We build load locks, coaters and freeze dryers, and need a Pirani vacuum gauge for them: a measuring head on the vacuum port, cabled to a controller in the cabinet's panel.
Operators read the pressure, the machine switches on it, and fouled heads must be changed quickly.

1. Volume is 2,000 sets a year. Factory cost is at most €140 a set, and €45 for a spare head without cable.
2. An instrument maker will build it by hand at benches, without automated assembly. Tooling must pay back within two years.
3. It reads 0.1 to 100,000 Pa in air and nitrogen, within ±15% up to 10,000 Pa.
4. The head fits an ISO 2861 KF16 port, flange down. No plastic, glue or plating may face the vacuum.
5. The head survives full vacuum, 150 kPa absolute and, unplugged, an 80 °C bake.
6. With its plug, the head weighs at most 100 g. There is 150 mm above the port, cable bend included.
7. Ports lie up to 2.5 m from the controller. Unplugging a head needs no tools and no access to the controller.
8. Panels are 1 to 5 mm thick, with 90 × 90 mm (+0.2) cut-outs. The front may cover 96 × 96 mm. Instruments stand 125 mm apart, centre to centre, side by side.
9. The controller, with power and switching plugs in, ends within 100 mm of the panel's front face.
10. One person fastens it from behind without tools. It stays in place when the switching plug is pushed on with 100 N.
11. The reading is legible at 2 m. Units, zero, atmosphere and four switching points are set at the front.
12. It has four changeover contacts, 3 A at 220 V AC, which release if power or the head fails.
13. Our data cables end in nine-pin D-sub plugs (IEC 60807-3) and carry RS-485 and a signal of up to 10 V.
14. Supply is 85 to 265 V AC, under 10 W, at 0 to 45 °C, to IEC 61010-1.

## Design

**What the needs come to**

- Full vacuum pushes on the 9 mm electrical feedthrough with 0.101 MPa × π/4 × 9² = 6.4 N. Leak-tightness, not strength, governs the head.
- A plug pushed on with 100 N tries to drive the controller out through the front of the panel. This is the controller's main load.
- At 2 m, digits of 1/200 of the distance are 10 mm high. I take 14.2 mm LED digits.
- A 2.5 m run calls for a 3 m cable, of which about 2.9 m is free between the plugs.

**Choices that shape the set**

| Question | Rejected | Chosen |
|---|---|---|
| Electronics | In the head: they would be baked at 80 °C and thrown away with each fouled filament, against a €45 limit | In the controller; the head is passive |
| Filament drive | Fixed current: what suits atmosphere overheats the wire in vacuum, where little gas cools it | Constant temperature |
| Boards | One 83 mm wide board with the area of two: 2 × 64 = 128 mm deep, against 100 mm | Two level boards behind a front board |
| Head's neck | 20 mm, like the sleeve above it: about 36 g more, so 122 g | 13 mm |
| Panel fixing | Screwed brackets: they need a tool | Two ratchet clamps |
| Housing | Folded metal: rails, ratchets and bosses become added pieces | Moulded case and bezel |

**A hot wire close to a cold wall**

The tungsten coil is 22 mm long and 63 Ω cold. At 120 °C it is 63 × (1 + 0.0045 × 100) = 91 Ω, and a bridge on the measuring board holds it there. At atmosphere it takes 0.15 W, so √(0.15/91) = 41 mA.

Both pins enter from the air end, which leaves the flange end free for the gas. A long support therefore carries the coil's far end. In the 6 mm bore the coil hangs 1.5 mm off the axis, 1.4 mm from the near wall and 2.2 mm from the support. On the axis it would have only 0.7 mm to the support.

A Pt1000 sensor on the air side reads the wall's temperature. It has its own return wire. Each AWG28 core is about 0.64 Ω over 3 m, so a shared return would add 41 mA × 0.64 Ω = 26 mV. At 0.25 mA the sensor gives about 1 mV/K, so that is an error of some 27 K.

**Only metal and glass in the vacuum**

The body is 316L. A bought Kovar header with two glass-sealed pins sits in a 9.05 mm seat inside an 11 mm lip, and a laser seam joins the two rims. The relief below the seat opens into the cell, so no gas is trapped. A sintered 316L filter behind a circlip comes out through the flange for cleaning. Connector, solder and sensor cement stay on the air side, in or on a steel sleeve.

A push-pull plug at each end of the cable lets the user pull a ring and take the head away.

**Held from behind without a tool**

The case is 89 mm square at the panel, and its 91.5 mm collar stops on the panel's front. Each clamp slides forward in a dovetailed channel until three teeth catch. Seven notches at 1 mm pitch cover panels of 1 to 5 mm. The clamp's wings reach 2.4 mm ahead of its nose, so they still press when the nose stops up to 1.2 mm short. I estimate 22 to 41 N for the pair, to be tested. The clamps stand 11.2 mm out from the case, or 111 mm across both.

**The path of a plug's push**

Pin links between the boards should not carry 100 N. The power board has two horns that pass through notches in the front board and stop on ribs in the bezel. The relay plug is off centre, so one horn takes 60 N: 60/(3.5 × 1.6) = 11 MPa in its section, and about 30 MPa where its rounded tip meets the ribs. Four barbs pass the load from bezel to case. The worst takes about 54 N on 8 × 0.6 mm, again 11 MPa. The clamps take it to the panel. The push lies 23.7 mm below them, so the collar's top edge bears on the panel and adds 100 × 23.7/45.7 = 52 N. The nearer clamp takes about 85 N of the 152 N. In a pawl 3.6 mm wide that may reach about 70 MPa, where acetal begins to yield. The pawl is therefore 7.2 mm wide, for 70 × 3.6/7.2 = 35 MPa, in a channel 11.6 mm wide.

**A metal back for earth and heat**

The rear plate is aluminium, not plastic, because it has to bond both sockets' shells. An M4 stud and a separate lead earth it, with no plastic in the joint. Eleven slots let out the heat of 4 W.

**Making 2,000 a year**

| Piece | Material | Process and what it asks |
|---|---|---|
| Cell body | 316L | Turned from both ends; every feature is round |
| Sleeve | 304 | Turned, bored and tapped; side holes tapped in a jig |
| Long support | Kovar | Wire bending; inside radius of one diameter |
| Case, bezel | ABS V0 | Injection moulding; draft, and two side slides each |
| Panel clamp | Acetal | Injection moulding; one tool serves both |
| Keys | ABS | Injection moulding; one tool serves all four |
| Dust cap | LDPE | Moulded and stripped off its core; a bead of only 0.2 mm |
| Rear plate | Aluminium 5052 | Laser cut flat; stud hole reamed |
| Overlay, display filter | PET, PC | Steel-rule die |
| Boards | FR4 | Etched and soldered; free edges for the rails |

Header, filament, filter, sensor, connectors, digits, switches, terminals and fasteners are bought.

**Every joint made in the open**

1. Weld support and filament to the header, lower this into the body, weld the rim, leak-test and bake.
2. Fit filter and circlip, cement the sensor, pass the wires through the sleeve, and solder them outside it. Screw the sleeve onto its socket, lower it with one turn, which winds the wires in, and tighten two set screws.
3. Put keys and front board into the bezel, plug in the two level boards, and slide the case over them until it snaps.
4. Wire the rear plate at the bench, plug in its two leads while it is held off the case, then screw it on.
5. Stick on filter and overlay, connect the cable, calibrate, cap the flange.

**Check against the brief**

| Need | Verdict |
|---|---|
| Cost; tooling payback | Not costed. The passive head, bought header, shared tools and multi-purpose case serve them; quotes and bench times must still show at most €140 a set, €45 a spare head and tooling paid back in two years |
| Hand assembly | Met for the mechanical assembly: bench jigs and hand work |
| Range and accuracy | To be tested |
| KF16; clean vacuum side | Met: 30 mm flange, 17.2 mm recess, 15° back; metal and glass only |
| Vacuum, 150 kPa, 80 °C | To be tested; the weld sees 6.4/(π × 9 × 0.5) = 0.5 MPa in vacuum |
| Head's mass | Met: body 48 + sleeve 18 + bought parts 20 = 86 g |
| Head's height | Met: 100 mm to the boot's top, about 117 mm with a 16 mm cable bend |
| Cable; unplugging | Met: about 2.9 m; by hand |
| Cut-out, front, spacing | Met: 89, 96 and 111 mm |
| Depth | Met: 86 mm with terminal plugs; the head's plug and boot, outside this limit, reach 127 mm |
| Fitting without tools | Met: two clamps pushed on by hand, each against about 41/2 = 21 N from its wings |
| 100 N push | Open: the bezel's lower edge can lift, as told below. Strength to be tested: the clamp's pawl sees about 35 MPa, half of what makes acetal yield, and must hold the 100 N in a test before release |
| Legibility; settings | Met on digit height, contrast to be tested; four keys fitted, but setting units, zero, atmosphere and switching points with them is to be tested |
| Contacts | Terminals rated 300 V, 10 A; the power board's relays and their release on faults to be tested |
| Data port | Nine-way socket fitted; signals to be tested |
| Supply, heat, safety | 4 W budgeted; all to be tested |

These weak spots remain. During a hard push the bezel's lower edge can lift by some 2.7 mm, until the clamps' noses meet the panel. The ratchet's 1 mm pitch must become finer to reduce this, unless the buyer allows the lift; I have no answer yet. Filaments vary, so a new head needs its zero and atmosphere set again. Halogens attack tungsten. The open vents don't keep dust out, and the cabinet has to provide the mains switch. The buyer has yet to confirm a clean cabinet with that switch, and a process free of halogens.

design.py (build123d, millimetres) builds the pieces and their assembly, and ends with product, the parts list, where each made piece names the folder of its shop programs. Part 1 of 2:

FILE: design.py
"""Pirani vacuum gauge: a KF16 head, cabled to a 96 x 96 panel controller."""
from math import atan, cos, degrees, radians, sin, tan

from build123d import *


UP = (Align.CENTER, Align.CENTER, Align.MIN)

# Controller: x to the right, y up, z toward the user; z = 0 is the panel's face.
WALL, PLAY, DRAFT = 2, 0.2, 0.5
BEZEL, BEZEL_SIDE, BEZEL_DEPTH, BEZEL_FACE = 96, 10, 13, 88
FACE_BACK = 10.5
OVERLAY = [(-38, 39.5), (-38, -39.5), (-20.5, -39.5), (-10.5, -27), (38, -27), (38, 39.5)]
OVERLAY_T, RECESS, OVERLAY_R = 0.2, 0.6, 1
WINDOW, WINDOW_AT = (65, 20), (3.7, 11.7)
FILTER_T = 0.25
DIGIT, DIGIT_PITCH, DIGIT_ROWS = (12.6, 19, 8), 12.8, 15.24
DIGITS = [(WINDOW_AT[0] + i * DIGIT_PITCH, WINDOW_AT[1]) for i in range(-2, 3)]
LAMP_HOLE, LAMP_ROW = 3.2, -18.7
LAMPS = [(-33.4, 19.2)] + [(-28 + 6 * i, LAMP_ROW) for i in range(4)] + [(8.4 + 10 * i, LAMP_ROW) for i in range(3)]
KEY, KEY_PROUD, KEY_BRIM = (10, 5.6), 1.8, 1.7
KEYS = [(-3 + 12 * i, -33.3) for i in range(4)]
SWITCH_H, SWITCH_TRAVEL, SWITCH_LEGS = 5, 0.25, (6.5, 4.5)
CASE, CASE_DEPTH, SHOULDER = 89, 75, 77
CHANNEL, CHANNEL_DEPTH = 11.6, 2.8
DOVETAIL, RACK_W, TOOTH, TOOTH_PITCH, TEETH = 45, 8.6, 0.5, 1, 7  # for panels 1 to 5 thick
COLLAR, COLLAR_H, COLLAR_R, STOP_SPAN = 91.5, 5.5, 2, 70
BARB, BARB_W, BARB_Z, BARB_SPAN = 0.8, 8, 3.2, 50
BACKER, BACKER_SPAN, BACKER_LEAD = (1.3, 5), 36, 0.7
REAR_OPENING, REAR_SEAT = (79, 70), WALL - CASE_DEPTH
BOSS, PILOT, SCREW_HOLE = 4.8, 1.75, 2.5
FRONT_SCREWS, REAR_SCREWS = (54, 78), (50, 76)
CLAMP_L, CLAMP_H, TAIL_H, NOSE_GAP = 28, 14, 4, 0.2
WING_SPAN, WING_Z, WING_ROOT, WING_TIP, WING_SET = 79.6, 3.2, 3.4, 1.8, 2.4
PAWL_ROOT, PAWL_AT, PAWL_W, PAWL_T, PAWL_TEETH, TAB_L = 3.8, 17, 7.2, 1.6, 3, 7  # wide enough for a plug's push
PAWL_SET = 3  # moulded so many degrees down, so it presses
RACK_Z = -1 - NOSE_GAP - PAWL_AT + (PAWL_TEETH - 1) * TOOTH_PITCH  # a tooth catches just before the nose meets the panel
VENT, VENT_PITCH, VENTS, VENTS_AT = (24, 2), 5, 11, (-8, 3)

# Boards: the two level ones have y running back from the panel's face.
PCB, PITCH, END_PLAY = 1.6, 2.54, 0.8
FRONT_BOARD, FRONT_Z = 84, 2
BOARD_W, BOARD_FRONT, BOARD_REAR, HORN_W = 83, 6.8, 70.9, 3.5
HORN_TIP = COLLAR_H - PLAY / 2
POWER_Y, MEASURING_Y, RAIL, RAIL_L = -29.6, 20.4, (3.2, 2), 50
LINK_WAYS, LINK_H = 8, 8.5
LINK_ROW = LINK_H - FRONT_Z + END_PLAY + PITCH + 1.5
LINKS = [(-25, POWER_Y), (-19, MEASURING_Y), (19, MEASURING_Y)]
LINK_SOCKETS = [(x, y + PCB + PITCH / 2) for x, y in LINKS]
WAY, TERMINAL_ROW, TERMINAL_H = 5.08, 66, 8.6  # the headers stand 1 out of the rear plate
MAINS_X, MAINS_WAYS, RELAY_X, RELAY_WAYS = 31, 3, -8.1, 12
DSUB_X, DSUB_AXIS, DSUB_SCREWS, DSUB_ROW = 18, 6.3, 25, -9.5  # IEC 60807-3, nine ways
DSUB_CUTOUT, DSUB_HOLE = (20.5, 11.4), 3.2  # for rear mounting
DSUB_PINS = [((i - 2) * 2.77, 1.42) for i in range(5)] + [((i - 1.5) * 2.77, -1.42) for i in range(4)]
INLET_AT, NOTCH_X, NOTCH, TRIMMER_X, TRIMMER_AXIS = (-16, 25), -20, (26, 14), -4, 8.7
EARTH_PAD, STUD_AT, STUD_D, STUD_L, NUT_H = (MAINS_X - WAY, 56), (29, 8), 4, 10, 4.6
TAG_L, TAG_T, TAG_BARREL, TAG_TURN = 11, 0.75, 3.3, -90
BLADE, BLADE_FOOT = (6.3, 8, 0.8), 2.4  # IEC 61210 quick-connect tab
LEAD_AT, LEAD_WAYS, LEAD_PITCH = (-22, 45), 4, 2.5  # JST XH, set off from the receptacle so that the lead's loop passes itself

# Head: z = 0 is the flange's sealing face.
KF_D, KF_RIM, KF_TAPER, KF_RECESS, KF_RECESS_H = 30, 3, 15, 17.2, 2.5  # ISO 2861 KF16
NECK_D, NECK_TOP, EDGE = 13, 30, 0.3
NECK_FOOT = KF_RIM + (KF_D - NECK_D) / 2 * tan(radians(KF_TAPER))
SLEEVE_D, SLEEVE_Z, SLEEVE_H, SLEEVE_EDGE = 20, 31, 17.5, 0.5
SLEEVE_BORE, SLEEVE_TOP, SLEEVE_PLAY = 17, 5, 0.06
GRUB_D, GRUB_L, GRUB_Z, GRUB_ANGLES, GROOVE_W = 2, 2, 2.5, (0, 90), 2.5
GROOVE_D = SLEEVE_D - 2 * GRUB_L
SPIGOT_TOP, LIP_D, CELL_H, CELL_BORE = 36, 11, 37, 6
FRIT_D, FRIT_T, FRIT_SEAT, PORE = 9, 1.5, 9.2, 0.04
CLIP_BORE, CLIP_T, CLIP_GROOVE, CLIP_SLOT, CLIP_Z = 10, 1, 10.4, 1.1, 3.3  # DIN 472
HEADER_D, HEADER_RIM, HEADER_HUB, HEADER_T, HEADER_SEAT = 9, 0.5, 7.4, 2, 9.05
RELIEF_D, RELIEF_H = 8.4, 2.6  # open to the cell, so no gas is trapped under the weld
BEAD_D, PIN_D, PIN_X, PIN_L, PIN_TOP = 2, 0.8, 2, 9, 39
SUPPORT_TOP, PIN_BEND, PIN_LEG = 33, 1.2, 1.8
FILAMENT_D, FILAMENT_L, FILAMENT_X = 0.2, 22, 1.5
FILAMENT_Z = PIN_TOP - PIN_L - FILAMENT_L
LONG_DROP = SUPPORT_TOP - FILAMENT_Z + PIN_D / 2
SENSOR, SENSOR_Y = (2.3, 2, 1), 6.8
CAP_H, CAP_WALL = 6, 1
CAP_BEAD = 0.2

# Connector: z = 0 is the back of the receptacle's flange, for the plug too.
THREAD, THREAD_PITCH, THREAD_L, THREAD_FLATS, CUP_Z, PRESS = 10, 0.75, 5, 9, -7.5, 0.04
BARREL_H, BARREL_BORE, INSERT_D, MATING_Z, LATCH_Z, CONTACT_Z = 10, 9, 7.4, 2, 7, 12
BARREL_D, PLUG_D, RING_Z, RING_H, RING_TRAVEL, GRIP_Z = 11.4, 11, 3.7, 11, 2, 30
BOOT_D, BOOT_Z, BOOT_TOP, CABLE_D = 4.2, 24, 51.5, 2.8
BOOT_GRIP, SHRINK_D, SHRINK_L = 23, 1.5, 5

# Wiring: a contact keeps its number, net and colour from the measuring board to the head; amps last.
CORES = [("1", "FIL", "red", 0.08), ("2", "PT", "white", 0.00025), ("3", "GND", "violet", 0.00025), ("4", "GND", "black", 0.08)]
FILAMENT_PAIR, SENSOR_PAIR = ("1", "4"), ("2", "3")  # each has its own return, so the filament's current doesn't shift the sensor's reading
FILAMENT_WIRE_L, SENSOR_WIRE_L, PAIR_D = 60, 50, 1.4
DAB_L, DAB_ANGLE = 5, 140  # a dab of the sensor's cement takes the pull on its leads
PIN_JOINT, TAIL_JOINT, WOUND_R = 38.3, 42, 7.2  # where the head's wires are soldered and wound
CABLE_IN_L, HANK_L, CABLE_OUT_L = 161, 2490, 255  # 3 m with what lies in the plugs
LEAD_L, LEAD_ROUTE = 80, [(-24, 66, 9), (-23, 58, 16), (-17, 46, 16), (-13, 40, 10), (-13, 48, 4)]  # over the measuring board
EARTH_L, EARTH_ROUTE = 75, [(24, 51, 33), (12, 43, 37), (2, 54, 36), (7, 68, 36)]  # over the power board

LEAN = degrees(atan((BEZEL - CASE) / 2 / CASE_DEPTH + tan(radians(DRAFT))))
PANEL = Rot(-LEAN, 0, 0) * Pos(0, 0, BEZEL / 2) * Rot(90, 0, 0)
HEAD = Pos(43.8, -34, CAP_WALL) * Rot(0, 0, 12)
COIL = Pos(95, 46, 0) * Rot(0, 0, -30)
COIL_IN = [(-2, -92, 111), (6, -80, 117), (17, -63, 106), (33, -22, 86), (43, 2, 58)]
COIL_LOOSE = [(47, 6, 40), (32, -7, 20)]
COIL_TURNS = [((-3, -2, 58), 46, 45, 9), ((0, -4, 59), 47, 54, -2), ((2, 5, 50), 39, 40, 4), ((-3, 9, 59), 48, 57, 9),  # centre, half axes, splay
              ((-15, 16, 57), 57, 55, -6), ((-7, 17, 52), 45, 46, -1), ((-12, 22, 57), 56, 52, -2), ((-5, 23, 52), 50, 49, -12)]
COIL_OUT = [(15, 33, 8), (-46, 49, 6), (-113, 62, 41), (-142, 38, 61)]
TIE = COIL * Pos(41, 11, 40) * Rot(0, 16, 0)
TIE_BORE, TIE_W, TIE_T = 9.6, 4, 0.4
TIE_ENDS = [(5, -1.5), (8, 5), (5.5, 16), (9, 26), (5, 20), (6, 30), (-2.5, 40), (-5, 37), (4.5, 29), (4, 16), (6, 5), (5, 1.5)]


def make_bezel():
    half, side = BEZEL / 2, BEZEL / 2 - BEZEL_SIDE * tan(radians(1))
    with BuildPart() as bezel:
        with BuildSketch():
            Rectangle(BEZEL, BEZEL)
        extrude(amount=BEZEL_DEPTH, taper=1)
        with BuildSketch(Plane.XZ):  # bevels, left and right
            Polygon((side, BEZEL_SIDE), (half, BEZEL_DEPTH), (BEZEL_FACE / 2, BEZEL_DEPTH), align=None)
            mirror(about=Plane.YZ)
        extrude(amount=half, both=True, mode=Mode.SUBTRACT)
        fillet(bezel.edges().filter_by_position(Axis.Z, 1, BEZEL_DEPTH + 1), 0.5)
        with BuildSketch():
            RectangleRounded(BEZEL - 2 * WALL, BEZEL - 2 * WALL, COLLAR_R)
        extrude(amount=FACE_BACK, taper=1, mode=Mode.SUBTRACT)
        chamfer(bezel.edges(Select.LAST).group_by(Axis.Z)[-1], 1.5)
        with BuildSketch(Plane.XY.offset(FACE_BACK)):  # ribs that stop the power board's horns and the case
            with Locations(((BOARD_W - HORN_W) / 2, POWER_Y + PCB / 2)):
                Rectangle(1.3, 4)
                Rectangle(7, 1.3, align=(Align.MIN, Align.CENTER))
            mirror(about=Plane.YZ)
            with PolarLocations(COLLAR / 2 - 0.5, 4), GridLocations(0, STOP_SPAN, 1, 2):
                Rectangle(2.5, 1.3)
        extrude(amount=COLLAR_H - FACE_BACK, taper=1)
        with BuildSketch(Plane.XY.offset(FACE_BACK)):  # ribs that back the collar, so a grip on the case can't free the barbs
            with GridLocations(BACKER_SPAN, COLLAR - 2 * (WALL + PLAY) - BACKER[1], 2, 2):
                Rectangle(*BACKER)
        extrude(amount=FRONT_Z + PCB + PLAY - FACE_BACK, taper=1)
        tips = bezel.edges(Select.LAST).group_by(Axis.Z)[0].group_by(Axis.Y)
        chamfer(tips[0] + tips[-1], BACKER_LEAD)
        with Locations((0, 0, BARB_Z - PLAY)), GridLocations(BARB_SPAN, BEZEL, 2, 2):  # snap windows
            Box(BARB_W + 1, 2 * WALL + 1, COLLAR_H - BARB_Z + PLAY, align=UP, mode=Mode.SUBTRACT)
        with BuildSketch(Plane.XY.offset(BEZEL_DEPTH)):
            offset(overlay_outline(), PLAY)
        extrude(amount=-RECESS, mode=Mode.SUBTRACT)
        with BuildSketch(Plane.XY.offset(FACE_BACK)):
            with Locations(WINDOW_AT):
                Rectangle(len(DIGITS) * DIGIT_PITCH + 0.6, DIGIT[1] + 0.6)
            with Locations(LAMPS):
                Circle((LAMP_HOLE + PLAY) / 2)
            with Locations(KEYS):
                SlotOverall(KEY[0] + 2 * PLAY, KEY[1] + 2 * PLAY)
        extrude(amount=BEZEL_DEPTH, mode=Mode.SUBTRACT)
        with Locations((0, 0, FACE_BACK)), Locations(LAMPS):  # lead-ins for the lamps
            Cone((LAMP_HOLE + PLAY) / 2 + 0.5, (LAMP_HOLE + PLAY) / 2, 0.5, align=UP, mode=Mode.SUBTRACT)
        with BuildSketch(Plane.XY.offset(FACE_BACK)), GridLocations(*FRONT_SCREWS, 2, 2):  # board bosses
            Circle(BOSS / 2)
        extrude(amount=FRONT_Z + PCB - FACE_BACK, taper=1)
        with Locations((0, 0, FRONT_Z + PCB)), GridLocations(*FRONT_SCREWS, 2, 2):
            Cylinder(PILOT / 2, FACE_BACK - FRONT_Z - PCB + 0.3, align=UP, mode=Mode.SUBTRACT)
    return bezel.part


def overlay_outline():
    with BuildSketch() as outline:
        Polygon(*OVERLAY, align=None)
        fillet(outline.vertices(), OVERLAY_R)
    return outline.sketch


def make_overlay():
    with BuildPart() as overlay:
        with BuildSketch():
            add(overlay_outline())
            with Locations(WINDOW_AT):
                RectangleRounded(*WINDOW, 0.5, mode=Mode.SUBTRACT)
            with Locations(LAMPS):
                Circle(LAMP_HOLE / 2, mode=Mode.SUBTRACT)
        extrude(amount=OVERLAY_T)
    return overlay.part


def make_display_filter():  # one unbroken foil, laminated to the overlay: it closes the window and the lamps
    with BuildPart() as foil:
        extrude(overlay_outline(), FILTER_T)
    return foil.part


def make_key():
    top = BEZEL_DEPTH + KEY_PROUD - FACE_BACK
    with BuildPart() as key:
        with BuildSketch():
            SlotOverall(*KEY)
        extrude(amount=top, taper=1)
        fillet(key.edges().group_by(Axis.Z)[-1], 0.7)
        with BuildSketch():  # brim: the switch's button returns it to the bezel
            SlotOverall(KEY[0] + 1.4, KEY[1] + 2)
        extrude(amount=-KEY_BRIM)
        with BuildSketch(Plane.XY.offset(-KEY_BRIM)), GridLocations(4.6, 0, 2, 1):  # cored beside the stem
            Circle(1.5)
        extrude(amount=KEY_BRIM + top - 1.5, taper=1, mode=Mode.SUBTRACT)
    return key.part


def channel_mouth(inset):
    """Half the channel's width at the case's side, with all faces moved in by inset."""
    return CHANNEL / 2 + inset * (tan(radians(DOVETAIL)) + 1 / cos(radians(DOVETAIL)))


def case_corners(z, inset):
    """The case's section at z, inset from its outside: a rebate at each corner, a dovetailed channel in each side."""
    inset -= z * tan(radians(DRAFT))
    side, shoulder, mouth = CASE / 2 - inset, SHOULDER / 2 - inset, channel_mouth(inset)
    quarter = [(side - CHANNEL_DEPTH, mouth + CHANNEL_DEPTH * tan(radians(DOVETAIL))), (side, mouth),
               (side, shoulder), (shoulder, shoulder), (shoulder, side)]
    half = quarter + [(-x, y) for x, y in reversed(quarter)]
    return half + [(-x, -y) for x, y in half]


def case_section(z, inset=0):
    with BuildSketch(Plane.XY.offset(z)) as section:
        Polygon(*case_corners(z, inset), align=None)
        corners = section.vertices().sort_by(lambda corner: abs(corner.Y))
        fillet(corners[8:], 0.8)
        fillet(corners[:8], 0.15)
    return section.sketch


def make_case():
    frame, levels = REAR_SEAT + WALL, (POWER_Y + PCB / 2, MEASURING_Y + PCB / 2)
    with BuildPart() as rails:  # for the level boards, with a funnel at the mouth
        with BuildSketch(Plane.XY.offset(frame)):
            with Locations([(0, y) for y in levels]), GridLocations(BOARD_W, PCB + 2 * PLAY + RAIL[1], 2, 2):
                Rectangle(*RAIL)
        extrude(amount=RAIL_L, taper=DRAFT)
        with BuildSketch(Plane.YZ), Locations([(y, frame + RAIL_L) for y in levels]):
            Polygon((-2, 0), (0, -5), (2, 0), align=None)
        extrude(amount=CASE / 2, both=True, mode=Mode.SUBTRACT)
    with BuildPart() as case:
        loft([case_section(-CASE_DEPTH), case_section(0)], ruled=True)
        with BuildSketch():  # collar inside the bezel
            RectangleRounded(COLLAR, COLLAR, COLLAR_R)
        extrude(amount=COLLAR_H)
        with BuildSketch(Plane.XY.offset(COLLAR_H)):
            RectangleRounded(COLLAR - 2 * WALL, COLLAR - 2 * WALL, 1)
        extrude(amount=FRONT_Z - 0.5 - COLLAR_H, taper=1, mode=Mode.SUBTRACT)
        loft([case_section(frame, WALL), case_section(WALL, WALL)], ruled=True, mode=Mode.SUBTRACT)
        extrude(case_section(-CASE_DEPTH, WALL), WALL, mode=Mode.SUBTRACT)  # seat of the rear plate
        with BuildSketch(Plane.XY.offset(REAR_SEAT)):
            RectangleRounded(*REAR_OPENING, 2)
            with GridLocations(REAR_OPENING[0], 0, 2, 1):  # round the channels
                RectangleRounded(3, CHANNEL + 22, 1, mode=Mode.SUBTRACT)
        extrude(amount=WALL, mode=Mode.SUBTRACT)
        add(rails.part)
        with BuildSketch(Plane.XY.offset(frame)), GridLocations(*REAR_SCREWS, 2, 2):
            Circle(BOSS / 2)
        extrude(amount=4.5, taper=1)
        with Locations((0, 0, REAR_SEAT)), GridLocations(*REAR_SCREWS, 2, 2):
            Cylinder(PILOT / 2, 7, align=UP, mode=Mode.SUBTRACT)
        with BuildSketch(Plane.YZ.offset(-BARB_SPAN / 2), Plane.YZ.offset(BARB_SPAN / 2)):
            Polygon((COLLAR / 2, BARB_Z), (COLLAR / 2 + BARB, BARB_Z), (COLLAR / 2 + BARB, BARB_Z + 0.6), (COLLAR / 2, COLLAR_H), align=None)
            mirror(about=Plane.YZ)
        extrude(amount=BARB_W / 2, both=True)
        with BuildSketch(Plane.XZ):  # ratchets for the panel clamps
            floor = CASE / 2 - CHANNEL_DEPTH + (RACK_Z + TOOTH_PITCH) * tan(radians(DRAFT))
            with Locations([(floor, RACK_Z - i * TOOTH_PITCH) for i in range(TEETH)]):
                Polygon((0, 0), (0, TOOTH_PITCH * 0.9), (-TOOTH - 0.1, 0.2), (-TOOTH - 0.1, 0), align=None)
            mirror(about=Plane.YZ)
        extrude(amount=RACK_W / 2, both=True, mode=Mode.SUBTRACT)
    return case.part


def make_rear_plate():  # earthed sheet metal, which bonds both sockets' shells
    with BuildPart() as plate:
        with BuildSketch() as outline:
            Polygon(*case_corners(-CASE_DEPTH, WALL + PLAY), align=None)
            with Locations((0, POWER_Y + PCB + TERMINAL_H / 2)):
                Rectangle(2 * MAINS_X + MAINS_WAYS * WAY + 0.6, TERMINAL_H + 0.8, mode=Mode.SUBTRACT)
            with Locations((DSUB_X, MEASURING_Y + PCB + DSUB_AXIS)):
                Rectangle(*DSUB_CUTOUT, mode=Mode.SUBTRACT)
                Rectangle(DSUB_SCREWS + DSUB_HOLE, DSUB_HOLE, mode=Mode.SUBTRACT)
            fillet(outline.vertices(), EDGE)
            with GridLocations(*REAR_SCREWS, 2, 2):
                Circle(SCREW_HOLE / 2, mode=Mode.SUBTRACT)
            with Locations(INLET_AT):
                add(thread_section(PLAY), mode=Mode.SUBTRACT)
            with Locations((TRIMMER_X, MEASURING_Y + PCB + TRIMMER_AXIS)):  # in line with the trimmer's screw
                Circle(1.75, mode=Mode.SUBTRACT)
            with Locations(STUD_AT):
                Circle(STUD_D / 2, mode=Mode.SUBTRACT)
            with Locations(row(*VENTS_AT, VENTS, VENT_PITCH)):
                SlotOverall(*VENT, rotation=90, mode=Mode.SUBTRACT)
        extrude(amount=WALL)
    return plate.part


def thread_section(play=0):  # the receptacle's thread: its two flats keep it from turning in the rear plate
    with BuildSketch() as section:
        Circle((THREAD + play) / 2)
        Rectangle(THREAD_FLATS + play, 2 * THREAD, mode=Mode.INTERSECT)
    return section.sketch


def pawl_blade(outline):
    """A side outline, given from the pawl's root, as wide as the pawl and turned down by its set."""
    with BuildPart() as blade:
        with BuildSketch(Plane.YZ * Pos(PAWL_ROOT, 0) * Rot(0, 0, -PAWL_SET)):
            Polygon(*outline, align=None)
        extrude(amount=PAWL_W, both=True)
        with BuildSketch(Plane.XZ), Locations((0, -WALL)):  # draft on its flanks
            Trapezoid(PAWL_W, CLAMP_H + WALL, 90 - DRAFT, align=(Align.CENTER, Align.MIN))
        extrude(amount=-CLAMP_L, mode=Mode.INTERSECT)
    return blade.part


def make_panel_clamp():  # its nose, at y = 0, faces the panel's back
    width, land, reach = CHANNEL - PLAY, 0.4, PAWL_AT - PAWL_ROOT
    teeth = [(reach - i * TOOTH_PITCH + y, z) for i in reversed(range(PAWL_TEETH))
             for y, z in ((-0.85 * TOOTH_PITCH, 0), (-0.2, -TOOTH), (0, -TOOTH), (0, 0))]
    tab = [(reach + y, z) for y, z in ((WALL + 0.5, 0), (WALL, CLAMP_H - PAWL_T), (TAB_L, CLAMP_H - PAWL_T), (TAB_L - 0.3, CLAMP_H),
                                       (0.3, CLAMP_H), (0.3, PAWL_T + 1), (-0.7, PAWL_T))]  # a fingertip hooks under it to free the teeth
    with BuildPart() as clamp:
        Box(width, CLAMP_L, WING_Z, align=(Align.CENTER, Align.MIN, Align.MIN))
        extrude(clamp.faces().sort_by(Axis.Z)[-1], CLAMP_H - WING_Z, taper=DRAFT)
        for y in (PAWL_ROOT + 1, CLAMP_L):  # dovetail, flared like the channel where it seats
            neck = channel_mouth((y + 1) * tan(radians(DRAFT))) - PLAY / 2
            foot = neck + (CHANNEL_DEPTH - land) * tan(radians(DOVETAIL))
            with BuildSketch(Plane.XZ.offset(-y)):
                Polygon((foot, 0), (foot, land), (neck, CHANNEL_DEPTH), (-neck, CHANNEL_DEPTH), (-foot, land), (-foot, 0), align=None)
        loft(ruled=True)
        with BuildSketch(Plane.YZ):  # the walls fall away before the tab
            Polygon((PAWL_ROOT + 1, CLAMP_H), (PAWL_AT, TAIL_H), (CLAMP_L, TAIL_H), (CLAMP_L, CLAMP_H), align=None)
        extrude(amount=width, both=True, mode=Mode.SUBTRACT)
        with BuildSketch(Plane.XY.offset(WING_Z)):  # tapered spring wings: they give by over two teeth, so they press on any panel
            Polygon((0, PLAY), (width / 2, PLAY), (WING_SPAN / 2, -WING_SET), (WING_SPAN / 2, WING_TIP - WING_SET),
                    (width / 2, WING_ROOT + PLAY), (0, WING_ROOT + PLAY), align=None)
            mirror(about=Plane.YZ)
        extrude(amount=CLAMP_H - WING_Z, taper=DRAFT)
        with BuildSketch(Plane.XY.offset(CLAMP_H)), Locations((0, PAWL_ROOT)):
            Rectangle(PAWL_W + 2, CLAMP_L - WALL - PAWL_ROOT, align=(Align.CENTER, Align.MIN))
        extrude(amount=-CLAMP_H, taper=DRAFT, mode=Mode.SUBTRACT)
        add(pawl_blade([(-1, TOOTH), *teeth, *tab, (-1, PAWL_T + TOOTH)]))
    return clamp.part


def row(x, y, count, pitch=PITCH):
    return [(x + (i - (count - 1) / 2) * pitch, y) for i in range(count)]


def digit_pins(x, y):
    return row(x, y - DIGIT_ROWS / 2, 5) + row(x, y + DIGIT_ROWS / 2, 5, -PITCH)


def dsub_pins(x, y):
    return [(x + across, y + DSUB_ROW - up) for across, up in DSUB_PINS]


def tab_legs(x, y):
    return [(x, y - WAY / 2), (x, y + WAY / 2)]


def make_front_board():
    with BuildPart() as board:
        with BuildSketch():
            Rectangle(FRONT_BOARD, FRONT_BOARD)
            with Locations(row(0, POWER_Y + PCB / 2, 2, BOARD_W)):  # notches that guide the power board's horns
                RectangleRounded(2 * HORN_W + 1.2, PCB + 2 * PLAY, 0.6, mode=Mode.SUBTRACT)
            with GridLocations(*FRONT_SCREWS, 2, 2):
                Circle(SCREW_HOLE / 2, mode=Mode.SUBTRACT)
            with Locations(*[p for at in DIGITS for p in digit_pins(*at)], *[p for at in LAMPS for p in row(*at, 2)],
                           *[p for at in LINK_SOCKETS for p in row(*at, LINK_WAYS)]):
                Circle(0.5, mode=Mode.SUBTRACT)
            with Locations(KEYS), GridLocations(*SWITCH_LEGS, 2, 2):
                Circle(0.5, mode=Mode.SUBTRACT)
        extrude(amount=PCB)
    return board.part


def level_outline():
    with BuildSketch() as outline, Locations((0, BOARD_FRONT)):
        Rectangle(BOARD_W, BOARD_REAR - BOARD_FRONT, align=(Align.CENTER, Align.MIN))
    return outline.sketch


def make_measuring_board():
    with BuildPart() as board:
        with BuildSketch():
            add(level_outline())
            with Locations((NOTCH_X, BOARD_REAR)):  # room for the receptacle, and for a finger under the lead's plug
                Rectangle(*NOTCH, align=(Align.CENTER, Align.MAX), mode=Mode.SUBTRACT)
            fillet(vertices(), 1)
            with Locations(*[p for x, _ in LINKS[1:] for p in row(x, LINK_ROW, LINK_WAYS)], *dsub_pins(DSUB_X, -REAR_SEAT)):
                Circle(0.5, mode=Mode.SUBTRACT)
            with Locations(row(DSUB_X, DSUB_ROW - REAR_SEAT, 2, DSUB_SCREWS)):
                Circle(DSUB_HOLE / 2, mode=Mode.SUBTRACT)
        extrude(amount=PCB)
    return board.part


def make_power_board():
    with BuildPart() as board:
        with BuildSketch():
            add(level_outline())
            with Locations(row(0, BOARD_FRONT, 2, BOARD_W - HORN_W)):  # horns: they, not the link, take the push of the plugs
                Rectangle(HORN_W, BOARD_FRONT + HORN_TIP, align=(Align.CENTER, Align.MAX))
            fillet(vertices(), 1)
            with Locations(row(LINKS[0][0], LINK_ROW, LINK_WAYS)):
                Circle(0.5, mode=Mode.SUBTRACT)
            with Locations(row(MAINS_X, TERMINAL_ROW, MAINS_WAYS, WAY) + row(RELAY_X, TERMINAL_ROW, RELAY_WAYS, WAY) + tab_legs(*EARTH_PAD)):
                Circle(0.7, mode=Mode.SUBTRACT)
        extrude(amount=PCB)
    return board.part


def make_cell_body():
    spigot = (SLEEVE_BORE - SLEEVE_PLAY) / 2
    with BuildPart() as body:
        with BuildSketch(Plane.XZ):
            Polygon((CELL_BORE / 2, 0), (KF_D / 2 - EDGE, 0), (KF_D / 2, EDGE), (KF_D / 2, KF_RIM), (NECK_D / 2, NECK_FOOT),
                    (NECK_D / 2, NECK_TOP), (SLEEVE_D / 2, NECK_TOP), (SLEEVE_D / 2, SLEEVE_Z), (spigot, SLEEVE_Z),
                    (spigot, SPIGOT_TOP - 2 * EDGE), (spigot - EDGE, SPIGOT_TOP), (LIP_D / 2, SPIGOT_TOP),
                    (LIP_D / 2, CELL_H), (CELL_BORE / 2, CELL_H), align=None)
            with Locations((GROOVE_D / 2, SLEEVE_Z + GRUB_Z)):  # groove for the sleeve's set screws
                Rectangle(GRUB_L, GROOVE_W, align=(Align.MIN, Align.CENTER), mode=Mode.SUBTRACT)
        revolve(axis=Axis.Z)
        Cylinder(KF_RECESS / 2, KF_RECESS_H, align=UP, mode=Mode.SUBTRACT)
        Cylinder(CLIP_BORE / 2, CLIP_Z, align=UP, mode=Mode.SUBTRACT)
        with Locations((0, 0, CLIP_Z)):  # circlip groove and the filter's seat
            Cylinder(CLIP_GROOVE / 2, CLIP_SLOT, align=UP, mode=Mode.SUBTRACT)
            Cylinder(FRIT_SEAT / 2, CLIP_SLOT + FRIT_T, align=UP, mode=Mode.SUBTRACT)
        with Locations((0, 0, CELL_H)):
            CounterBoreHole(RELIEF_D / 2, HEADER_SEAT / 2, HEADER_RIM, RELIEF_H)
    return body.part


def grub_places():
    return [Rot(0, 0, angle) * Pos(SLEEVE_D / 2, 0, GRUB_Z) * Rot(0, 90, 0) for angle in GRUB_ANGLES]


def make_sleeve():
    with BuildPart() as sleeve:
        Cylinder(SLEEVE_D / 2, SLEEVE_H, align=UP)
        chamfer(sleeve.edges().sort_by(Axis.Z)[-1], SLEEVE_EDGE)
        Cylinder(SLEEVE_BORE / 2, SLEEVE_H - SLEEVE_TOP, align=UP, mode=Mode.SUBTRACT)
        chamfer(sleeve.edges().group_by(Axis.Z)[0], EDGE)
        Hole(THREAD / 2)
        with Locations(grub_places()):
            Hole(GRUB_D / 2, GRUB_L)
    return sleeve.part


def make_long_support():  # lapped on the inner side of the earthed pin, 1.4 clear of the wall
    with BuildPart() as support:
        with BuildLine(Plane.XZ):
            FilletPolyline((0, 0), (0, -LONG_DROP), (PIN_BEND + PIN_LEG, -LONG_DROP), radius=PIN_BEND)
        with BuildSketch():
            Circle(PIN_D / 2)
        sweep()
    return support.part


def make_dust_cap():
    bore, rim, top = KF_D / 2, KF_D / 2 + CAP_WALL, CAP_H - CAP_WALL
    with BuildPart() as cap:
        with BuildSketch(Plane.XZ):
            Polygon((0, -CAP_WALL), (rim - 0.6, -CAP_WALL), (rim - 0.1, -0.5), (rim, top - CAP_WALL), (rim + 0.3, top - CAP_WALL),
                    (rim + 0.3, top), (bore, top), (bore - CAP_BEAD, KF_RIM + 0.5),
                    (bore + 0.03, KF_RIM), (bore, EDGE), (bore - EDGE, 0), (0, 0), align=None)
        revolve(axis=Axis.Z)
        with BuildSketch(Plane.XY.offset(top)):  # pull tab
            with Locations((0, rim)):
                Circle(3.5)
            Circle(rim, mode=Mode.SUBTRACT)
        extrude(amount=-CAP_WALL)
    return cap.part


# Bought parts.
def make_tube(outside, bore, length):
    with BuildPart() as tube:
        Cylinder(outside / 2, length, align=UP)
        Hole(bore / 2)
    return tube.part


def make_rod(diameter, length):
    with BuildPart() as rod:
        Cylinder(diameter / 2, length, align=UP)
    return rod.part


def make_header():  # its rim is as thin as the weld is deep
    with BuildPart() as header:
        Cylinder(HEADER_HUB / 2, HEADER_T, align=UP)
        with Locations((0, 0, HEADER_T - HEADER_RIM)):
            Cylinder(HEADER_D / 2, HEADER_RIM, align=UP)
        with PolarLocations(PIN_X, 2):
            Hole(BEAD_D / 2)
    return header.part


def make_filament():  # a coil of 0.01 wire with a nickel tab at each end, drawn as its envelope
    foot, pin = Plane.YZ.offset(-0.9) * Pos(0, -PIN_D / 2), Pos(PIN_X - FILAMENT_X, 0, FILAMENT_L - 0.1) * Rot(0, 0, 90)
    with BuildPart() as coil:
        Cylinder(FILAMENT_D / 2, FILAMENT_L, align=UP)
        with BuildSketch(foot, pin):
            Circle(PIN_D / 2 + 0.15)
            Circle(PIN_D / 2, mode=Mode.SUBTRACT)
            split(bisect_by=Plane.YZ)
        extrude(amount=1.2)
    return coil.part


def make_circlip():
    with BuildPart() as clip:
        with BuildSketch():
            Circle(CLIP_GROOVE / 2)
            with Locations((0, -0.3)):
                Circle(CLIP_GROOVE / 2 - 1.1, mode=Mode.SUBTRACT)
            with Locations(row(0, -2.7, 2, 5)):  # lugs for the pliers
                Circle(1.3)
                Circle(0.6, mode=Mode.SUBTRACT)
            Rectangle(2.9, CLIP_GROOVE, align=(Align.CENTER, Align.MAX), mode=Mode.SUBTRACT)
        extrude(amount=CLIP_T)
    return clip.part


def make_set_screw():
    with BuildPart() as screw:
        with Locations((0, 0, -GRUB_L)):
            Cylinder(GRUB_D / 2, GRUB_L, align=UP)
        chamfer(screw.edges().sort_by(Axis.Z)[0], 0.25)
        with BuildSketch():
            RegularPolygon(0.45, 6, major_radius=False)
        extrude(amount=-0.8, mode=Mode.SUBTRACT)
    return screw.part


def make_wall_sensor():
    with BuildPart() as chip:
        Box(*SENSOR, align=UP)
    return chip.part


def make_receptacle_shell():
    with BuildPart() as shell:
        extrude(thread_section(), -THREAD_L)
        Cylinder(6.5, 0.8, align=UP)
        Cylinder(BARREL_D / 2, BARREL_H, align=UP)
        with Locations((0, 0, BARREL_H)):
            CounterBoreHole(INSERT_D / 2, BARREL_BORE / 2, BARREL_H - MATING_Z)
        with Locations((0, BARREL_BORE / 2, MATING_Z)):  # keyway
            Box(1.7, 0.9, BARREL_H, align=UP, mode=Mode.SUBTRACT)
        with Locations((0, 0, LATCH_Z)):  # latch groove
            Cylinder(BARREL_BORE / 2 + 0.5, 1.2, mode=Mode.SUBTRACT)
    return shell.part


def make_insert(foot, top):
    with BuildPart() as insert:
        with BuildSketch(Plane.XY.offset(foot)):
            Circle(INSERT_D / 2)
            with PolarLocations(PIN_X, 4):
                Circle(0.5, mode=Mode.SUBTRACT)
        extrude(amount=top - foot)
    return insert.part


def make_receptacle_pins():
    with BuildPart() as pins:
        with PolarLocations(PIN_X, 4):
            Cylinder(0.5, -2 * CUP_Z)
            Cylinder(0.5 + PRESS / 2, 2 * MATING_Z)  # seats in the insert
    return pins.part


def make_receptacle_nut():
    with BuildPart() as nut:
        with BuildSketch():
            RegularPolygon(6.5, 6, major_radius=False)
            Circle(THREAD / 2, mode=Mode.SUBTRACT)
        extrude(amount=2)
    return nut.part


def make_earth_tag():
    with BuildPart() as tag:
        with BuildSketch():
            Circle(STUD_D)
            Rectangle(2.8, TAG_L - 4.2, align=(Align.CENTER, Align.MAX))
            Circle(STUD_D / 2 + 0.15, mode=Mode.SUBTRACT)
        extrude(amount=TAG_T)
        with BuildSketch(Plane.XZ.offset(TAG_L)), Locations((0, TAG_BARREL / 2)):  # crimp barrel
            Circle(TAG_BARREL / 2)
            Circle(0.8, mode=Mode.SUBTRACT)
        extrude(amount=-4.8)
    return tag.part


def make_earth_nut():  # its serrations are drawn flat
    with BuildPart() as nut:
        with BuildSketch():
            RegularPolygon(3.5, 6, major_radius=False)
        extrude(amount=NUT_H)
        Cylinder(5, 0.8, align=UP)
        Hole(STUD_D / 2)
    return nut.part


def make_earth_tab():
    width, length, thickness = BLADE
    with BuildPart() as tab:
        with BuildSketch(Plane.YZ):
            Rectangle(width, BLADE_FOOT + length, align=(Align.CENTER, Align.MIN))
            chamfer(vertices().group_by(Axis.Y)[-1], 1)
            Rectangle(width + 1.6, BLADE_FOOT, align=(Align.CENTER, Align.MIN))
            with Locations(row(0, 0, 2, WAY)):
                Rectangle(1, 3.5, align=(Align.CENTER, Align.MAX))
            with Locations((0, BLADE_FOOT + length / 2)):  # the receptacle's lock catches here
                Circle(0.85, mode=Mode.SUBTRACT)
        extrude(amount=thickness / 2, both=True)
    return tab.part


def make_twist_tie():
    with BuildPart() as tie:
        Cylinder(TIE_BORE / 2 + TIE_T, TIE_W)
        Hole(TIE_BORE / 2)
        with BuildSketch(Plane.XZ):  # its two ends, twisted together, are drawn flat
            Polygon(*TIE_ENDS, align=None)
        extrude(amount=TIE_T / 2, both=True)
    return tie.part


def make_plug_body():
    nose = BARREL_BORE / 2 - 0.05
    with BuildPart() as body:
        with BuildSketch(Plane.XY.offset(GRIP_Z)):  # cable clamp
            Circle(3.2)
            RectangleRounded(3.6, 11.6, 0.8)
            Rectangle(0.8, 12, mode=Mode.SUBTRACT)
        extrude(amount=1.5, both=True)
        with Locations(Location((-1.8, 0, GRIP_Z), (0, -90, 0))), GridLocations(0, 8.6, 1, 2):  # its screws
            Cone(1.5, 1.2, 1.4, align=UP)
            with Locations((0, 0, -5.4)):
                Cylinder(0.8, 5.4, align=UP)
            with Locations((0, 0, 1.4)), PolarLocations(0, 2, angular_range=180):
                Box(1.8, 0.4, 1.2, mode=Mode.SUBTRACT)
        with Locations((2.4, 0, GRIP_Z - 2)):
            Box(1, 2.6, 2)
        with BuildSketch(Plane.XZ):  # nose and tapered back
            Polygon((INSERT_D / 2, MATING_Z), (nose, MATING_Z), (nose, BARREL_H), (PLUG_D / 2, BARREL_H), (PLUG_D / 2, 20.3),
                    (4.1, 27), (3.6, 27.5), (1, 27.5), (1, 22), (INSERT_D / 2, 22), align=None)
        revolve(axis=Axis.Z)
        Hole(BOOT_D / 2, BOOT_TOP)
        with Locations((0, nose, MATING_Z)):  # key
            Box(1.5, 0.8, BARREL_H - MATING_Z, align=UP)
        with Locations((0, 0, LATCH_Z - 1.5)):  # slots for the latch
            Box(BARREL_BORE, 1.6, BARREL_H - LATCH_Z + 1.5, align=UP, mode=Mode.SUBTRACT)
    return body.part


def make_plug_latch():  # two spring fingers
    with BuildPart() as latch:
        with BuildSketch(Plane.XZ):
            with Locations((BARREL_BORE / 2 - 0.1, LATCH_Z)):
                Polygon((-0.3, BARREL_H - LATCH_Z), (-0.3, -1), (0, -1), (0.45, 0.3), (0.45, 0.55), (0, 0.55), (0, BARREL_H - LATCH_Z), align=None)
            mirror(about=Plane.YZ)
        extrude(amount=0.6, both=True)
    return latch.part


def make_plug_ring():
    with BuildPart() as ring:
        Cylinder(6.25, RING_H, align=UP)
        with BuildSketch(Plane.XY.offset(RING_H), Plane.XY.offset(RING_H - 3.1)):  # knurled bands
            Circle(6.75)
            with PolarLocations(6.75, 36):
                Rectangle(0.5, 0.5, rotation=45, mode=Mode.SUBTRACT)
        extrude(amount=-1.8)
        Cylinder(BARREL_D / 2 + 0.05, BARREL_H - RING_Z, align=UP, mode=Mode.SUBTRACT)
        Hole(PLUG_D / 2 + 0.05)
    return ring.part


def make_digit_segments():
    slant = tan(radians(10))
    with BuildPart() as segments:
        with BuildSketch(Plane.XY.offset(DIGIT[2])):
            with Locations([(y * slant, y) for y in (-6.4, 0, 6.4)]):
                SlotOverall(5.6, 1.3)
            with Locations([(x + y * slant, y) for x in (-3.3, 3.3) for y in (-3.2, 3.2)]):
                SlotOverall(5.6, 1.3, rotation=80)
            with Locations((4.7, -6.3)):
                Circle(0.8)
        extrude(amount=-0.5)
    return segments.part


def make_digit_body():
    with BuildPart() as body:
        Box(*DIGIT, align=UP)
        with Locations(digit_pins(0, 0)):
            Cylinder(0.25, 6)
        add(make_digit_segments(), mode=Mode.SUBTRACT)
    return body.part


def make_lamp():
    top = BEZEL_DEPTH - RECESS - 0.3 - FRONT_Z - PCB
    with BuildPart() as lamp:
        Cylinder(1.5, top, align=UP)
        fillet(lamp.edges().sort_by(Axis.Z)[-1], 0.2)
        Cylinder(2, 5, align=UP)  # spacer
        with Locations(row(0, 0, 2)):
            Box(0.5, 0.5, 6)
    return lamp.part


def make_switch_body():
    with BuildPart() as body:
        Box(6, 6, 3.5, align=UP)
        with Locations((0, 0, 3.5)):
            Hole(1.8, 0.8 + SWITCH_TRAVEL)
        with Locations((0, 0, -1)), GridLocations(*SWITCH_LEGS, 2, 2):
            Box(0.6, 0.6, 4)
    return body.part


def make_switch_button():
    with BuildPart() as button:
        with Locations((0, 0, 2.7)):
            Cylinder(1.75, SWITCH_H - 2.7, align=UP)
    return button.part


def make_link_socket():
    with BuildPart() as strip:
        Box(LINK_WAYS * PITCH, 2.5, LINK_H, align=UP)
        with Locations(row(0, 0, LINK_WAYS)):
            Box(0.6, 0.4, 6)
            with Locations((0, 0, LINK_H)):
                Box(0.64, 0.64 - PRESS, 13, mode=Mode.SUBTRACT)  # the contacts pinch the pins
    return strip.part


def make_link_header():
    with BuildPart() as header:
        with Locations((0, -1.5 - PITCH / 2, 0)):
            Box(LINK_WAYS * PITCH, PITCH, PITCH, align=UP)
        with Locations((0, 0.32, PITCH / 2)), Locations(row(0, 0, LINK_WAYS)):
            Box(0.64, 10.36, 0.64, align=(Align.CENTER, Align.MAX, Align.CENTER))
            Box(0.64, 0.64, 4.3, align=(Align.CENTER, Align.MAX, Align.MAX))
    return header.part


def make_terminal_header(ways, coded=False):
    with BuildPart() as header:
        with Locations((0, 4, 0)):
            Box(ways * WAY, 12, TERMINAL_H, align=UP)
        with Locations(row(0, 0, ways, WAY)):
            Cylinder(0.6, 7)
            with Locations((0, 6, TERMINAL_H / 2)):
                Box(4.2, 8, 6, mode=Mode.SUBTRACT)
                if coded:  # keyways
                    Box(1.4, 8, 7.6, mode=Mode.SUBTRACT)
                Box(1, 8, 1)
    return header.part


def make_terminal_plug(ways, coded=False):
    with BuildPart() as plug:
        with Locations((0, 15, 0)):
            Box(ways * WAY, 10, 15, align=UP)
        chamfer(plug.edges().filter_by(Axis.X).group_by(Axis.Z)[-1], 2)
        with Locations(row(0, 0, ways, WAY)):
            with Locations((0, 6, TERMINAL_H / 2)):
                Box(4.2, 8, 6)
                if coded:  # keys, which a plain header shuts out
                    Box(1.2, 8, 7.4)
                Box(1, 8, 1 - PRESS, mode=Mode.SUBTRACT)  # the contacts pinch the pins
            with Locations((0, 15, TERMINAL_H / 2)):
                Box(3.8, 10, 5, mode=Mode.SUBTRACT)
                Cylinder(1.8, 11, align=UP, mode=Mode.SUBTRACT)
    return plug.part


def make_terminal_clamps(ways):
    with BuildPart() as clamps:
        with Locations(row(0, 15, ways, WAY)), Locations((0, 0, TERMINAL_H / 2)):
            Cylinder(1.7, 9, align=UP)
            with Locations((0, -1, 0)):
                Box(3.8, 8, 5)
            Box(2.8, 7, 3.4, mode=Mode.SUBTRACT)
            with Locations((0, 0, 9)):
                Box(0.6, 4, 1.6, mode=Mode.SUBTRACT)
    return clamps.part


def make_dsub():
    mouth = Plane((0, 0, DSUB_AXIS), x_dir=(-1, 0, 0), z_dir=(0, 1, 0))
    with BuildPart() as dsub:
        Box(30.8, 12.7, 12.5, align=(Align.CENTER, Align.MAX, Align.MIN))
        with BuildSketch(mouth):
            Trapezoid(16.8, 7.9, 80, rotation=180)
            fillet(vertices(), 2.4)
            with Locations(DSUB_PINS):
                Circle(0.55, mode=Mode.SUBTRACT)
        extrude(amount=6.2)
        with Locations(mouth), GridLocations(DSUB_SCREWS, 0, 2, 1):
            Hole(1.42, 6)
        with Locations(dsub_pins(0, 0)):
            Cylinder(0.3, 6)
        with Locations(row(0, DSUB_ROW, 2, DSUB_SCREWS)):  # board locks, which ground the shell
            Cylinder(1.5, 6)
    return dsub.part


def make_jack_screw():
    with BuildPart() as screw:
        with BuildSketch():
            RegularPolygon(2.5, 6, major_radius=False)
        extrude(amount=4)
        with Locations((0, 0, -6.5)):
            Cylinder(1.42, 6.5, align=UP)
        with Locations((0, 0, 4)):
            Hole(1.42, 3.5)
    return screw.part


def make_screw():
    with BuildPart() as screw:
        with BuildSketch(Plane.XZ):
            Polygon((0, -8), (0.2, -8), (1.1, -6.2), (1.1, 0), (2.1, 0), (2.1, 1.1), (1.4, 1.8), (0, 1.8), align=None)
        revolve(axis=Axis.Z)
        with Locations((0, 0, 1.8)), PolarLocations(0, 2, angular_range=180):
            Box(2.2, 0.5, 2, mode=Mode.SUBTRACT)
    return screw.part


def point(place, x=0, y=0, z=0):
    return list((place * Pos(x, y, z)).position)


def points(place, spots):
    return [point(place, *at) for at in spots]


def way(place, x, y, z):
    return list((Vector(point(place, x, y, z)) - place.position).normalized())


def end(on, by, place, at, out, **more):
    """A harness's end on a copy; at and out are given in the frame of place."""
    return {"on": on, "by": by, "at": point(place, *at), "out": way(place, *out), **more}


def hold(by, place, at, along, **more):
    return {"by": by, "at": point(place, *at), "along": way(place, *along), **more}


def hank_turn(centre, wide, high, splay):
    turn = COIL * Pos(centre) * Rot(0, 0, splay)
    return [point(turn, wide * cos(radians(angle)), 0, -high * sin(radians(angle))) for angle in range(90, 360, 45)]


def curve(first, spots, last):
    """A smooth way from one hold through these points to the next."""
    path = Spline(*map(Vector, [first["at"], *spots, last["at"]]), tangents=(first["along"], last["along"]), tangent_scalars=(1, 1))
    steps = 5 * len(spots)
    return [list(path @ (n / steps)) for n in range(1, steps)]


def wound(start, stop, low):
    """A helix inside the sleeve, between two angles, from this height up to the receptacle's tails."""
    return [point(HEAD * Rot(0, 0, angle), WOUND_R, 0, low + (TAIL_JOINT - low) * (angle - start) / (stop - start)) for angle in range(start + 45, stop, 45)]


def copies(name, *numbers):
    return [f"{name}-{n}" for n in numbers]


def put(names, side, travel):
    return {"put": names, "from": side, "travel": travel}

if __name__ == "__main__":
    front = PANEL * Pos(0, 0, FRONT_Z + PCB)
    power, measuring = (PANEL * Pos(0, y + PCB) * Rot(-90, 0, 0) for y in (POWER_Y, MEASURING_Y))
    mains, relay = (power * Pos(x, TERMINAL_ROW) for x in (MAINS_X, RELAY_X))
    flip = Rot(0, 180, 0)
    ports = [HEAD * Pos(0, 0, SLEEVE_Z + SLEEVE_H), PANEL * Pos(*INLET_AT, -CASE_DEPTH) * flip]
    first_tooth = PAWL_AT - (PAWL_TEETH - 1) * TOOTH_PITCH
    lying = Rot(degrees(atan((TOOTH + (first_tooth - PAWL_ROOT) * sin(radians(PAWL_SET))) / first_tooth)), 0, 0)
    tab, stud = power * Pos(EARTH_PAD), PANEL * Pos(*STUD_AT, REAR_SEAT) * Rot(0, 0, TAG_TURN)

    assembly = Compound(children=[
        PANEL * make_case(),  # Case-1
        PANEL * make_bezel(),  # Bezel-1
        PANEL * Pos(0, 0, BEZEL_DEPTH - RECESS + FILTER_T) * make_overlay(),  # Overlay-1
        PANEL * Pos(0, 0, BEZEL_DEPTH - RECESS) * make_display_filter(),  # Display filter-1
        *[PANEL * Pos(*at, FACE_BACK) * make_key() for at in KEYS],  # Key
        front * Pos(0, 0, -PCB) * make_front_board(),  # Front board-1
        *[front * Pos(at) * make_digit_body() for at in DIGITS],  # Digit body
        *[front * Pos(at) * make_digit_segments() for at in DIGITS],  # Digit LED segments
        *[front * Pos(at) * make_lamp() for at in LAMPS],  # LED
        *[front * Pos(at) * make_switch_body() for at in KEYS],  # Switch body
        *[front * Pos(at) * make_switch_button() for at in KEYS],  # Switch button
        *[front * Pos(*at, -PCB) * flip * make_link_socket() for at in LINK_SOCKETS],  # Link socket
        *[front * at * Pos(0, 0, -PCB) * flip * make_screw() for at in GridLocations(*FRONT_SCREWS, 2, 2)],  # Screw
        power * Pos(0, 0, -PCB) * make_power_board(),  # Power board-1
        measuring * Pos(0, 0, -PCB) * make_measuring_board(),  # Measuring board-1
        *[PANEL * Pos(x, y + PCB, -LINK_ROW) * Rot(-90, 0, 0) * make_link_header() for x, y in LINKS],  # Link header
        mains * make_terminal_header(MAINS_WAYS, coded=True),  # Mains header-1
        mains * make_terminal_plug(MAINS_WAYS, coded=True),  # Mains terminal-1
        mains * make_terminal_clamps(MAINS_WAYS),  # Mains terminal clamps-1
        relay * make_terminal_header(RELAY_WAYS),  # Relay header-1
        relay * make_terminal_plug(RELAY_WAYS),  # Relay terminal-1
        relay * make_terminal_clamps(RELAY_WAYS),  # Relay terminal clamps-1
        measuring * Pos(DSUB_X, -REAR_SEAT) * make_dsub(),  # Data socket-1
        tab * make_earth_tab(),  # Earth tab-1
        PANEL * Pos(0, 0, -CASE_DEPTH) * make_rear_plate(),  # Rear plate-1
        *[PANEL * at * Pos(0, 0, -CASE_DEPTH) * flip * make_screw() for at in GridLocations(*REAR_SCREWS, 2, 2)],  # Screw
        *[measuring * Pos(*at, DSUB_AXIS) * Rot(-90, 0, 0) * make_jack_screw() for at in row(DSUB_X, CASE_DEPTH, 2, DSUB_SCREWS)],  # Jack screw
        *[Pos(33, y) * lying * make_panel_clamp() for y in (96, 130)],  # Panel clamp
        HEAD * make_cell_body(),  # Cell body-1
        HEAD * make_dust_cap(),  # Dust cap-1
        HEAD * Pos(0, 0, CLIP_Z + CLIP_T) * make_rod(FRIT_D, FRIT_T),  # Inlet filter-1
        HEAD * Pos(0, 0, CLIP_Z) * make_circlip(),  # Circlip-1
        HEAD * Pos(0, 0, CELL_H - HEADER_T) * make_header(),  # Header-1
        *[HEAD * Pos(x, 0, CELL_H - HEADER_T) * make_tube(BEAD_D, PIN_D, HEADER_T) for x in (PIN_X, -PIN_X)],  # Glass bead
        *[HEAD * Pos(x, 0, PIN_TOP - PIN_L) * make_rod(PIN_D, PIN_L) for x in (PIN_X, -PIN_X)],  # Short pin
        HEAD * Pos(PIN_D - PIN_X, 0, SUPPORT_TOP) * make_long_support(),  # Long support-1
        HEAD * Pos(FILAMENT_X, 0, FILAMENT_Z) * make_filament(),  # Filament-1
        HEAD * Pos(0, SENSOR_Y, SPIGOT_TOP) * make_wall_sensor(),  # Wall sensor-1
        HEAD * Pos(0, 0, SLEEVE_Z) * make_sleeve(),  # Sleeve-1
        *[HEAD * Pos(0, 0, SLEEVE_Z) * at * make_set_screw() for at in grub_places()],  # Set screw
        *[port * make_receptacle_shell() for port in ports],  # Receptacle shell
        *[port * make_insert(-THREAD_L, MATING_Z) for port in ports],  # Receptacle insert
        *[port * make_receptacle_pins() for port in ports],  # Receptacle pins
        stud * Pos(0, 0, -WALL) * make_rod(STUD_D, STUD_L),  # Earth stud-1
        stud * make_earth_tag(),  # Earth tag-1
        stud * Pos(0, 0, TAG_T) * make_earth_nut(),  # Earth nut-1
        PANEL * Pos(*INLET_AT, REAR_SEAT) * make_receptacle_nut(),  # Receptacle nut-1
        *[port * make_plug_body() for port in ports],  # Plug body
        *[port * make_insert(MATING_Z, CONTACT_Z) for port in ports],  # Plug insert
        *[port * make_plug_latch() for port in ports],  # Plug latch
        *[port * Pos(0, 0, RING_Z) * make_plug_ring() for port in ports],  # Plug ring
        *[port * Pos(0, 0, BOOT_Z) * make_tube(BOOT_D, CABLE_D, BOOT_TOP - BOOT_Z) for port in ports],  # Boot
        *[ports[1] * at * Pos(0, 0, -THREAD_L - SHRINK_L) * make_tube(SHRINK_D, 1, SHRINK_L) for at in PolarLocations(PIN_X, 4)],  # Joint sleeve
        TIE * make_twist_tie(),  # Twist tie-1
    ])

    up, down, four = [0, 0, 1], [0, 0, -1], (1, 2, 3, 4)
    fore, aft, above = way(PANEL, 0, 0, 1), way(PANEL, 0, 0, -1), way(PANEL, 0, 1, 0)
    stroke = FACE_BACK - KEY_BRIM - FRONT_Z - PCB - SWITCH_H + SWITCH_TRAVEL

    tails = {str(n): at for n, at in enumerate(PolarLocations(PIN_X, 4), 1)}
    joint_z = TAIL_JOINT - SLEEVE_Z - SLEEVE_H
    sources = {"1": "header.1", "2": "sensor.1", "3": "sensor.2", "4": "header.4"}
    # Two twisted pairs, long enough to solder outside the sleeve; they stow in one turn round its bore. PTFE bears the bake
    head_wires = {
        "name": "Head wires", "after": "Wall sensor-1",
        "ends": {"header": end("Short pin-1", "solder", HEAD, (0, 0, PIN_JOINT), (0, -1, 0),
                               pins={pin: point(HEAD, x, 0, PIN_JOINT) for pin, x in zip(FILAMENT_PAIR, (PIN_X, -PIN_X))}),
                 "sensor": end("Wall sensor-1", "lead", HEAD, (-SENSOR[0] / 2, SENSOR_Y, SPIGOT_TOP + PAIR_D / 2), (-1, 0, 0), row=way(HEAD, 0, 1, 0), pitch=0.8),
                 **{name: end("Receptacle pins-1", "solder", ports[0], (x, -x, joint_z), (x, -x, 0), pins={pin: point(ports[0] * tails[pin], z=joint_z) for pin in pair})
                    for name, x, pair in (("filament tails", 1, FILAMENT_PAIR), ("sensor tails", -1, SENSOR_PAIR))}},
        "holds": {"dab": hold("glue", HEAD * Rot(0, 0, DAB_ANGLE), (SENSOR_Y, 0, SPIGOT_TOP + PAIR_D / 2), (0, 1, 0), on="Cell body-1")},
        "runs": [{"via": ["header", FILAMENT_WIRE_L, *wound(-90, 315, PIN_JOINT), "filament tails"], "cover": "twisted"},
                 {"via": ["sensor", DAB_L, "dab", SENSOR_WIRE_L, *wound(DAB_ANGLE, 495, CELL_H), "sensor tails"], "cover": "twisted"}],
        "wires": [[net, sources[pin], f"{'filament' if pin in FILAMENT_PAIR else 'sensor'} tails.{pin}", f"AWG30 PTFE {colour}", amps] for pin, net, colour, amps in CORES]}

    # The cable is delivered as a hank, bound with a twist tie. Its screen is folded back under each plug's clamp, which takes the pull.
    strands = sorted([Pos(), *PolarLocations((TIE_BORE - CABLE_D) / 2, len(COIL_TURNS) - 1)], key=lambda at: (at.position.Y, -at.position.X))
    grips = {**{f"boot {n}": hold(f"Boot-{n}", port, (0, 0, BOOT_Z + BOOT_GRIP), up) for n, port in enumerate(ports, 1)},
             **{name: hold("tape", TIE, strands[n].position, down, on="Twist tie-1") for name, n in (("first turn", 0), ("last turn", -1))}}
    passes = [points(COIL, COIL_LOOSE), *[[point(TIE * at, z=z) for z in (TIE_W / 2, -TIE_W / 2)] for at in strands[1:-1]], []]
    hank = curve(grips["first turn"], [at for turn, past in zip(COIL_TURNS, passes) for at in hank_turn(*turn) + past], grips["last turn"])
    head_cable = {
        "name": "Head cable",
        "ends": {f"plug {n}": end(f"Receptacle shell-{n}", "push-pull 4", port, (0, 0, BOOT_Z), up, drawn=f"Plug body-{n}") for n, port in enumerate(ports, 1)},
        "holds": grips,
        "runs": [["plug 1", BOOT_GRIP, "boot 1", CABLE_IN_L, *points(COIL, COIL_IN), "first turn"],
                 {"via": ["first turn", HANK_L, *hank, "last turn"], "dressed": True},
                 ["last turn", CABLE_OUT_L, *points(COIL, COIL_OUT), "boot 2", BOOT_GRIP, "plug 2"]],
        "cables": [{"kind": "4xAWG28 screened cable, two twisted pairs", "d": CABLE_D, "from": "plug 1", "to": "plug 2",
                    "cores": [[net, pin, pin, colour, amps] for pin, net, colour, amps in CORES]}]}

    # Both leads go on the rear plate at the bench, and are plugged to the boards while the plate is held off the case
    socket_lead = {
        "name": "Socket lead", "after": "Receptacle nut-1",
        "ends": {"board": {"board": "Measuring board-1", "ref": "J3"},
                 "socket": end("Receptacle pins-2", "solder", ports[1], (0, 0, CUP_Z), down, pins={pin: point(ports[1] * at, z=CUP_Z) for pin, at in tails.items()})},
        "runs": [{"via": ["board", LEAD_L, *points(measuring, LEAD_ROUTE), "socket"], "cover": "sleeve"}],
        "wires": [[net, f"board.{pin}", f"socket.{pin}", f"AWG26 {colour}", amps] for pin, net, colour, amps in CORES]}
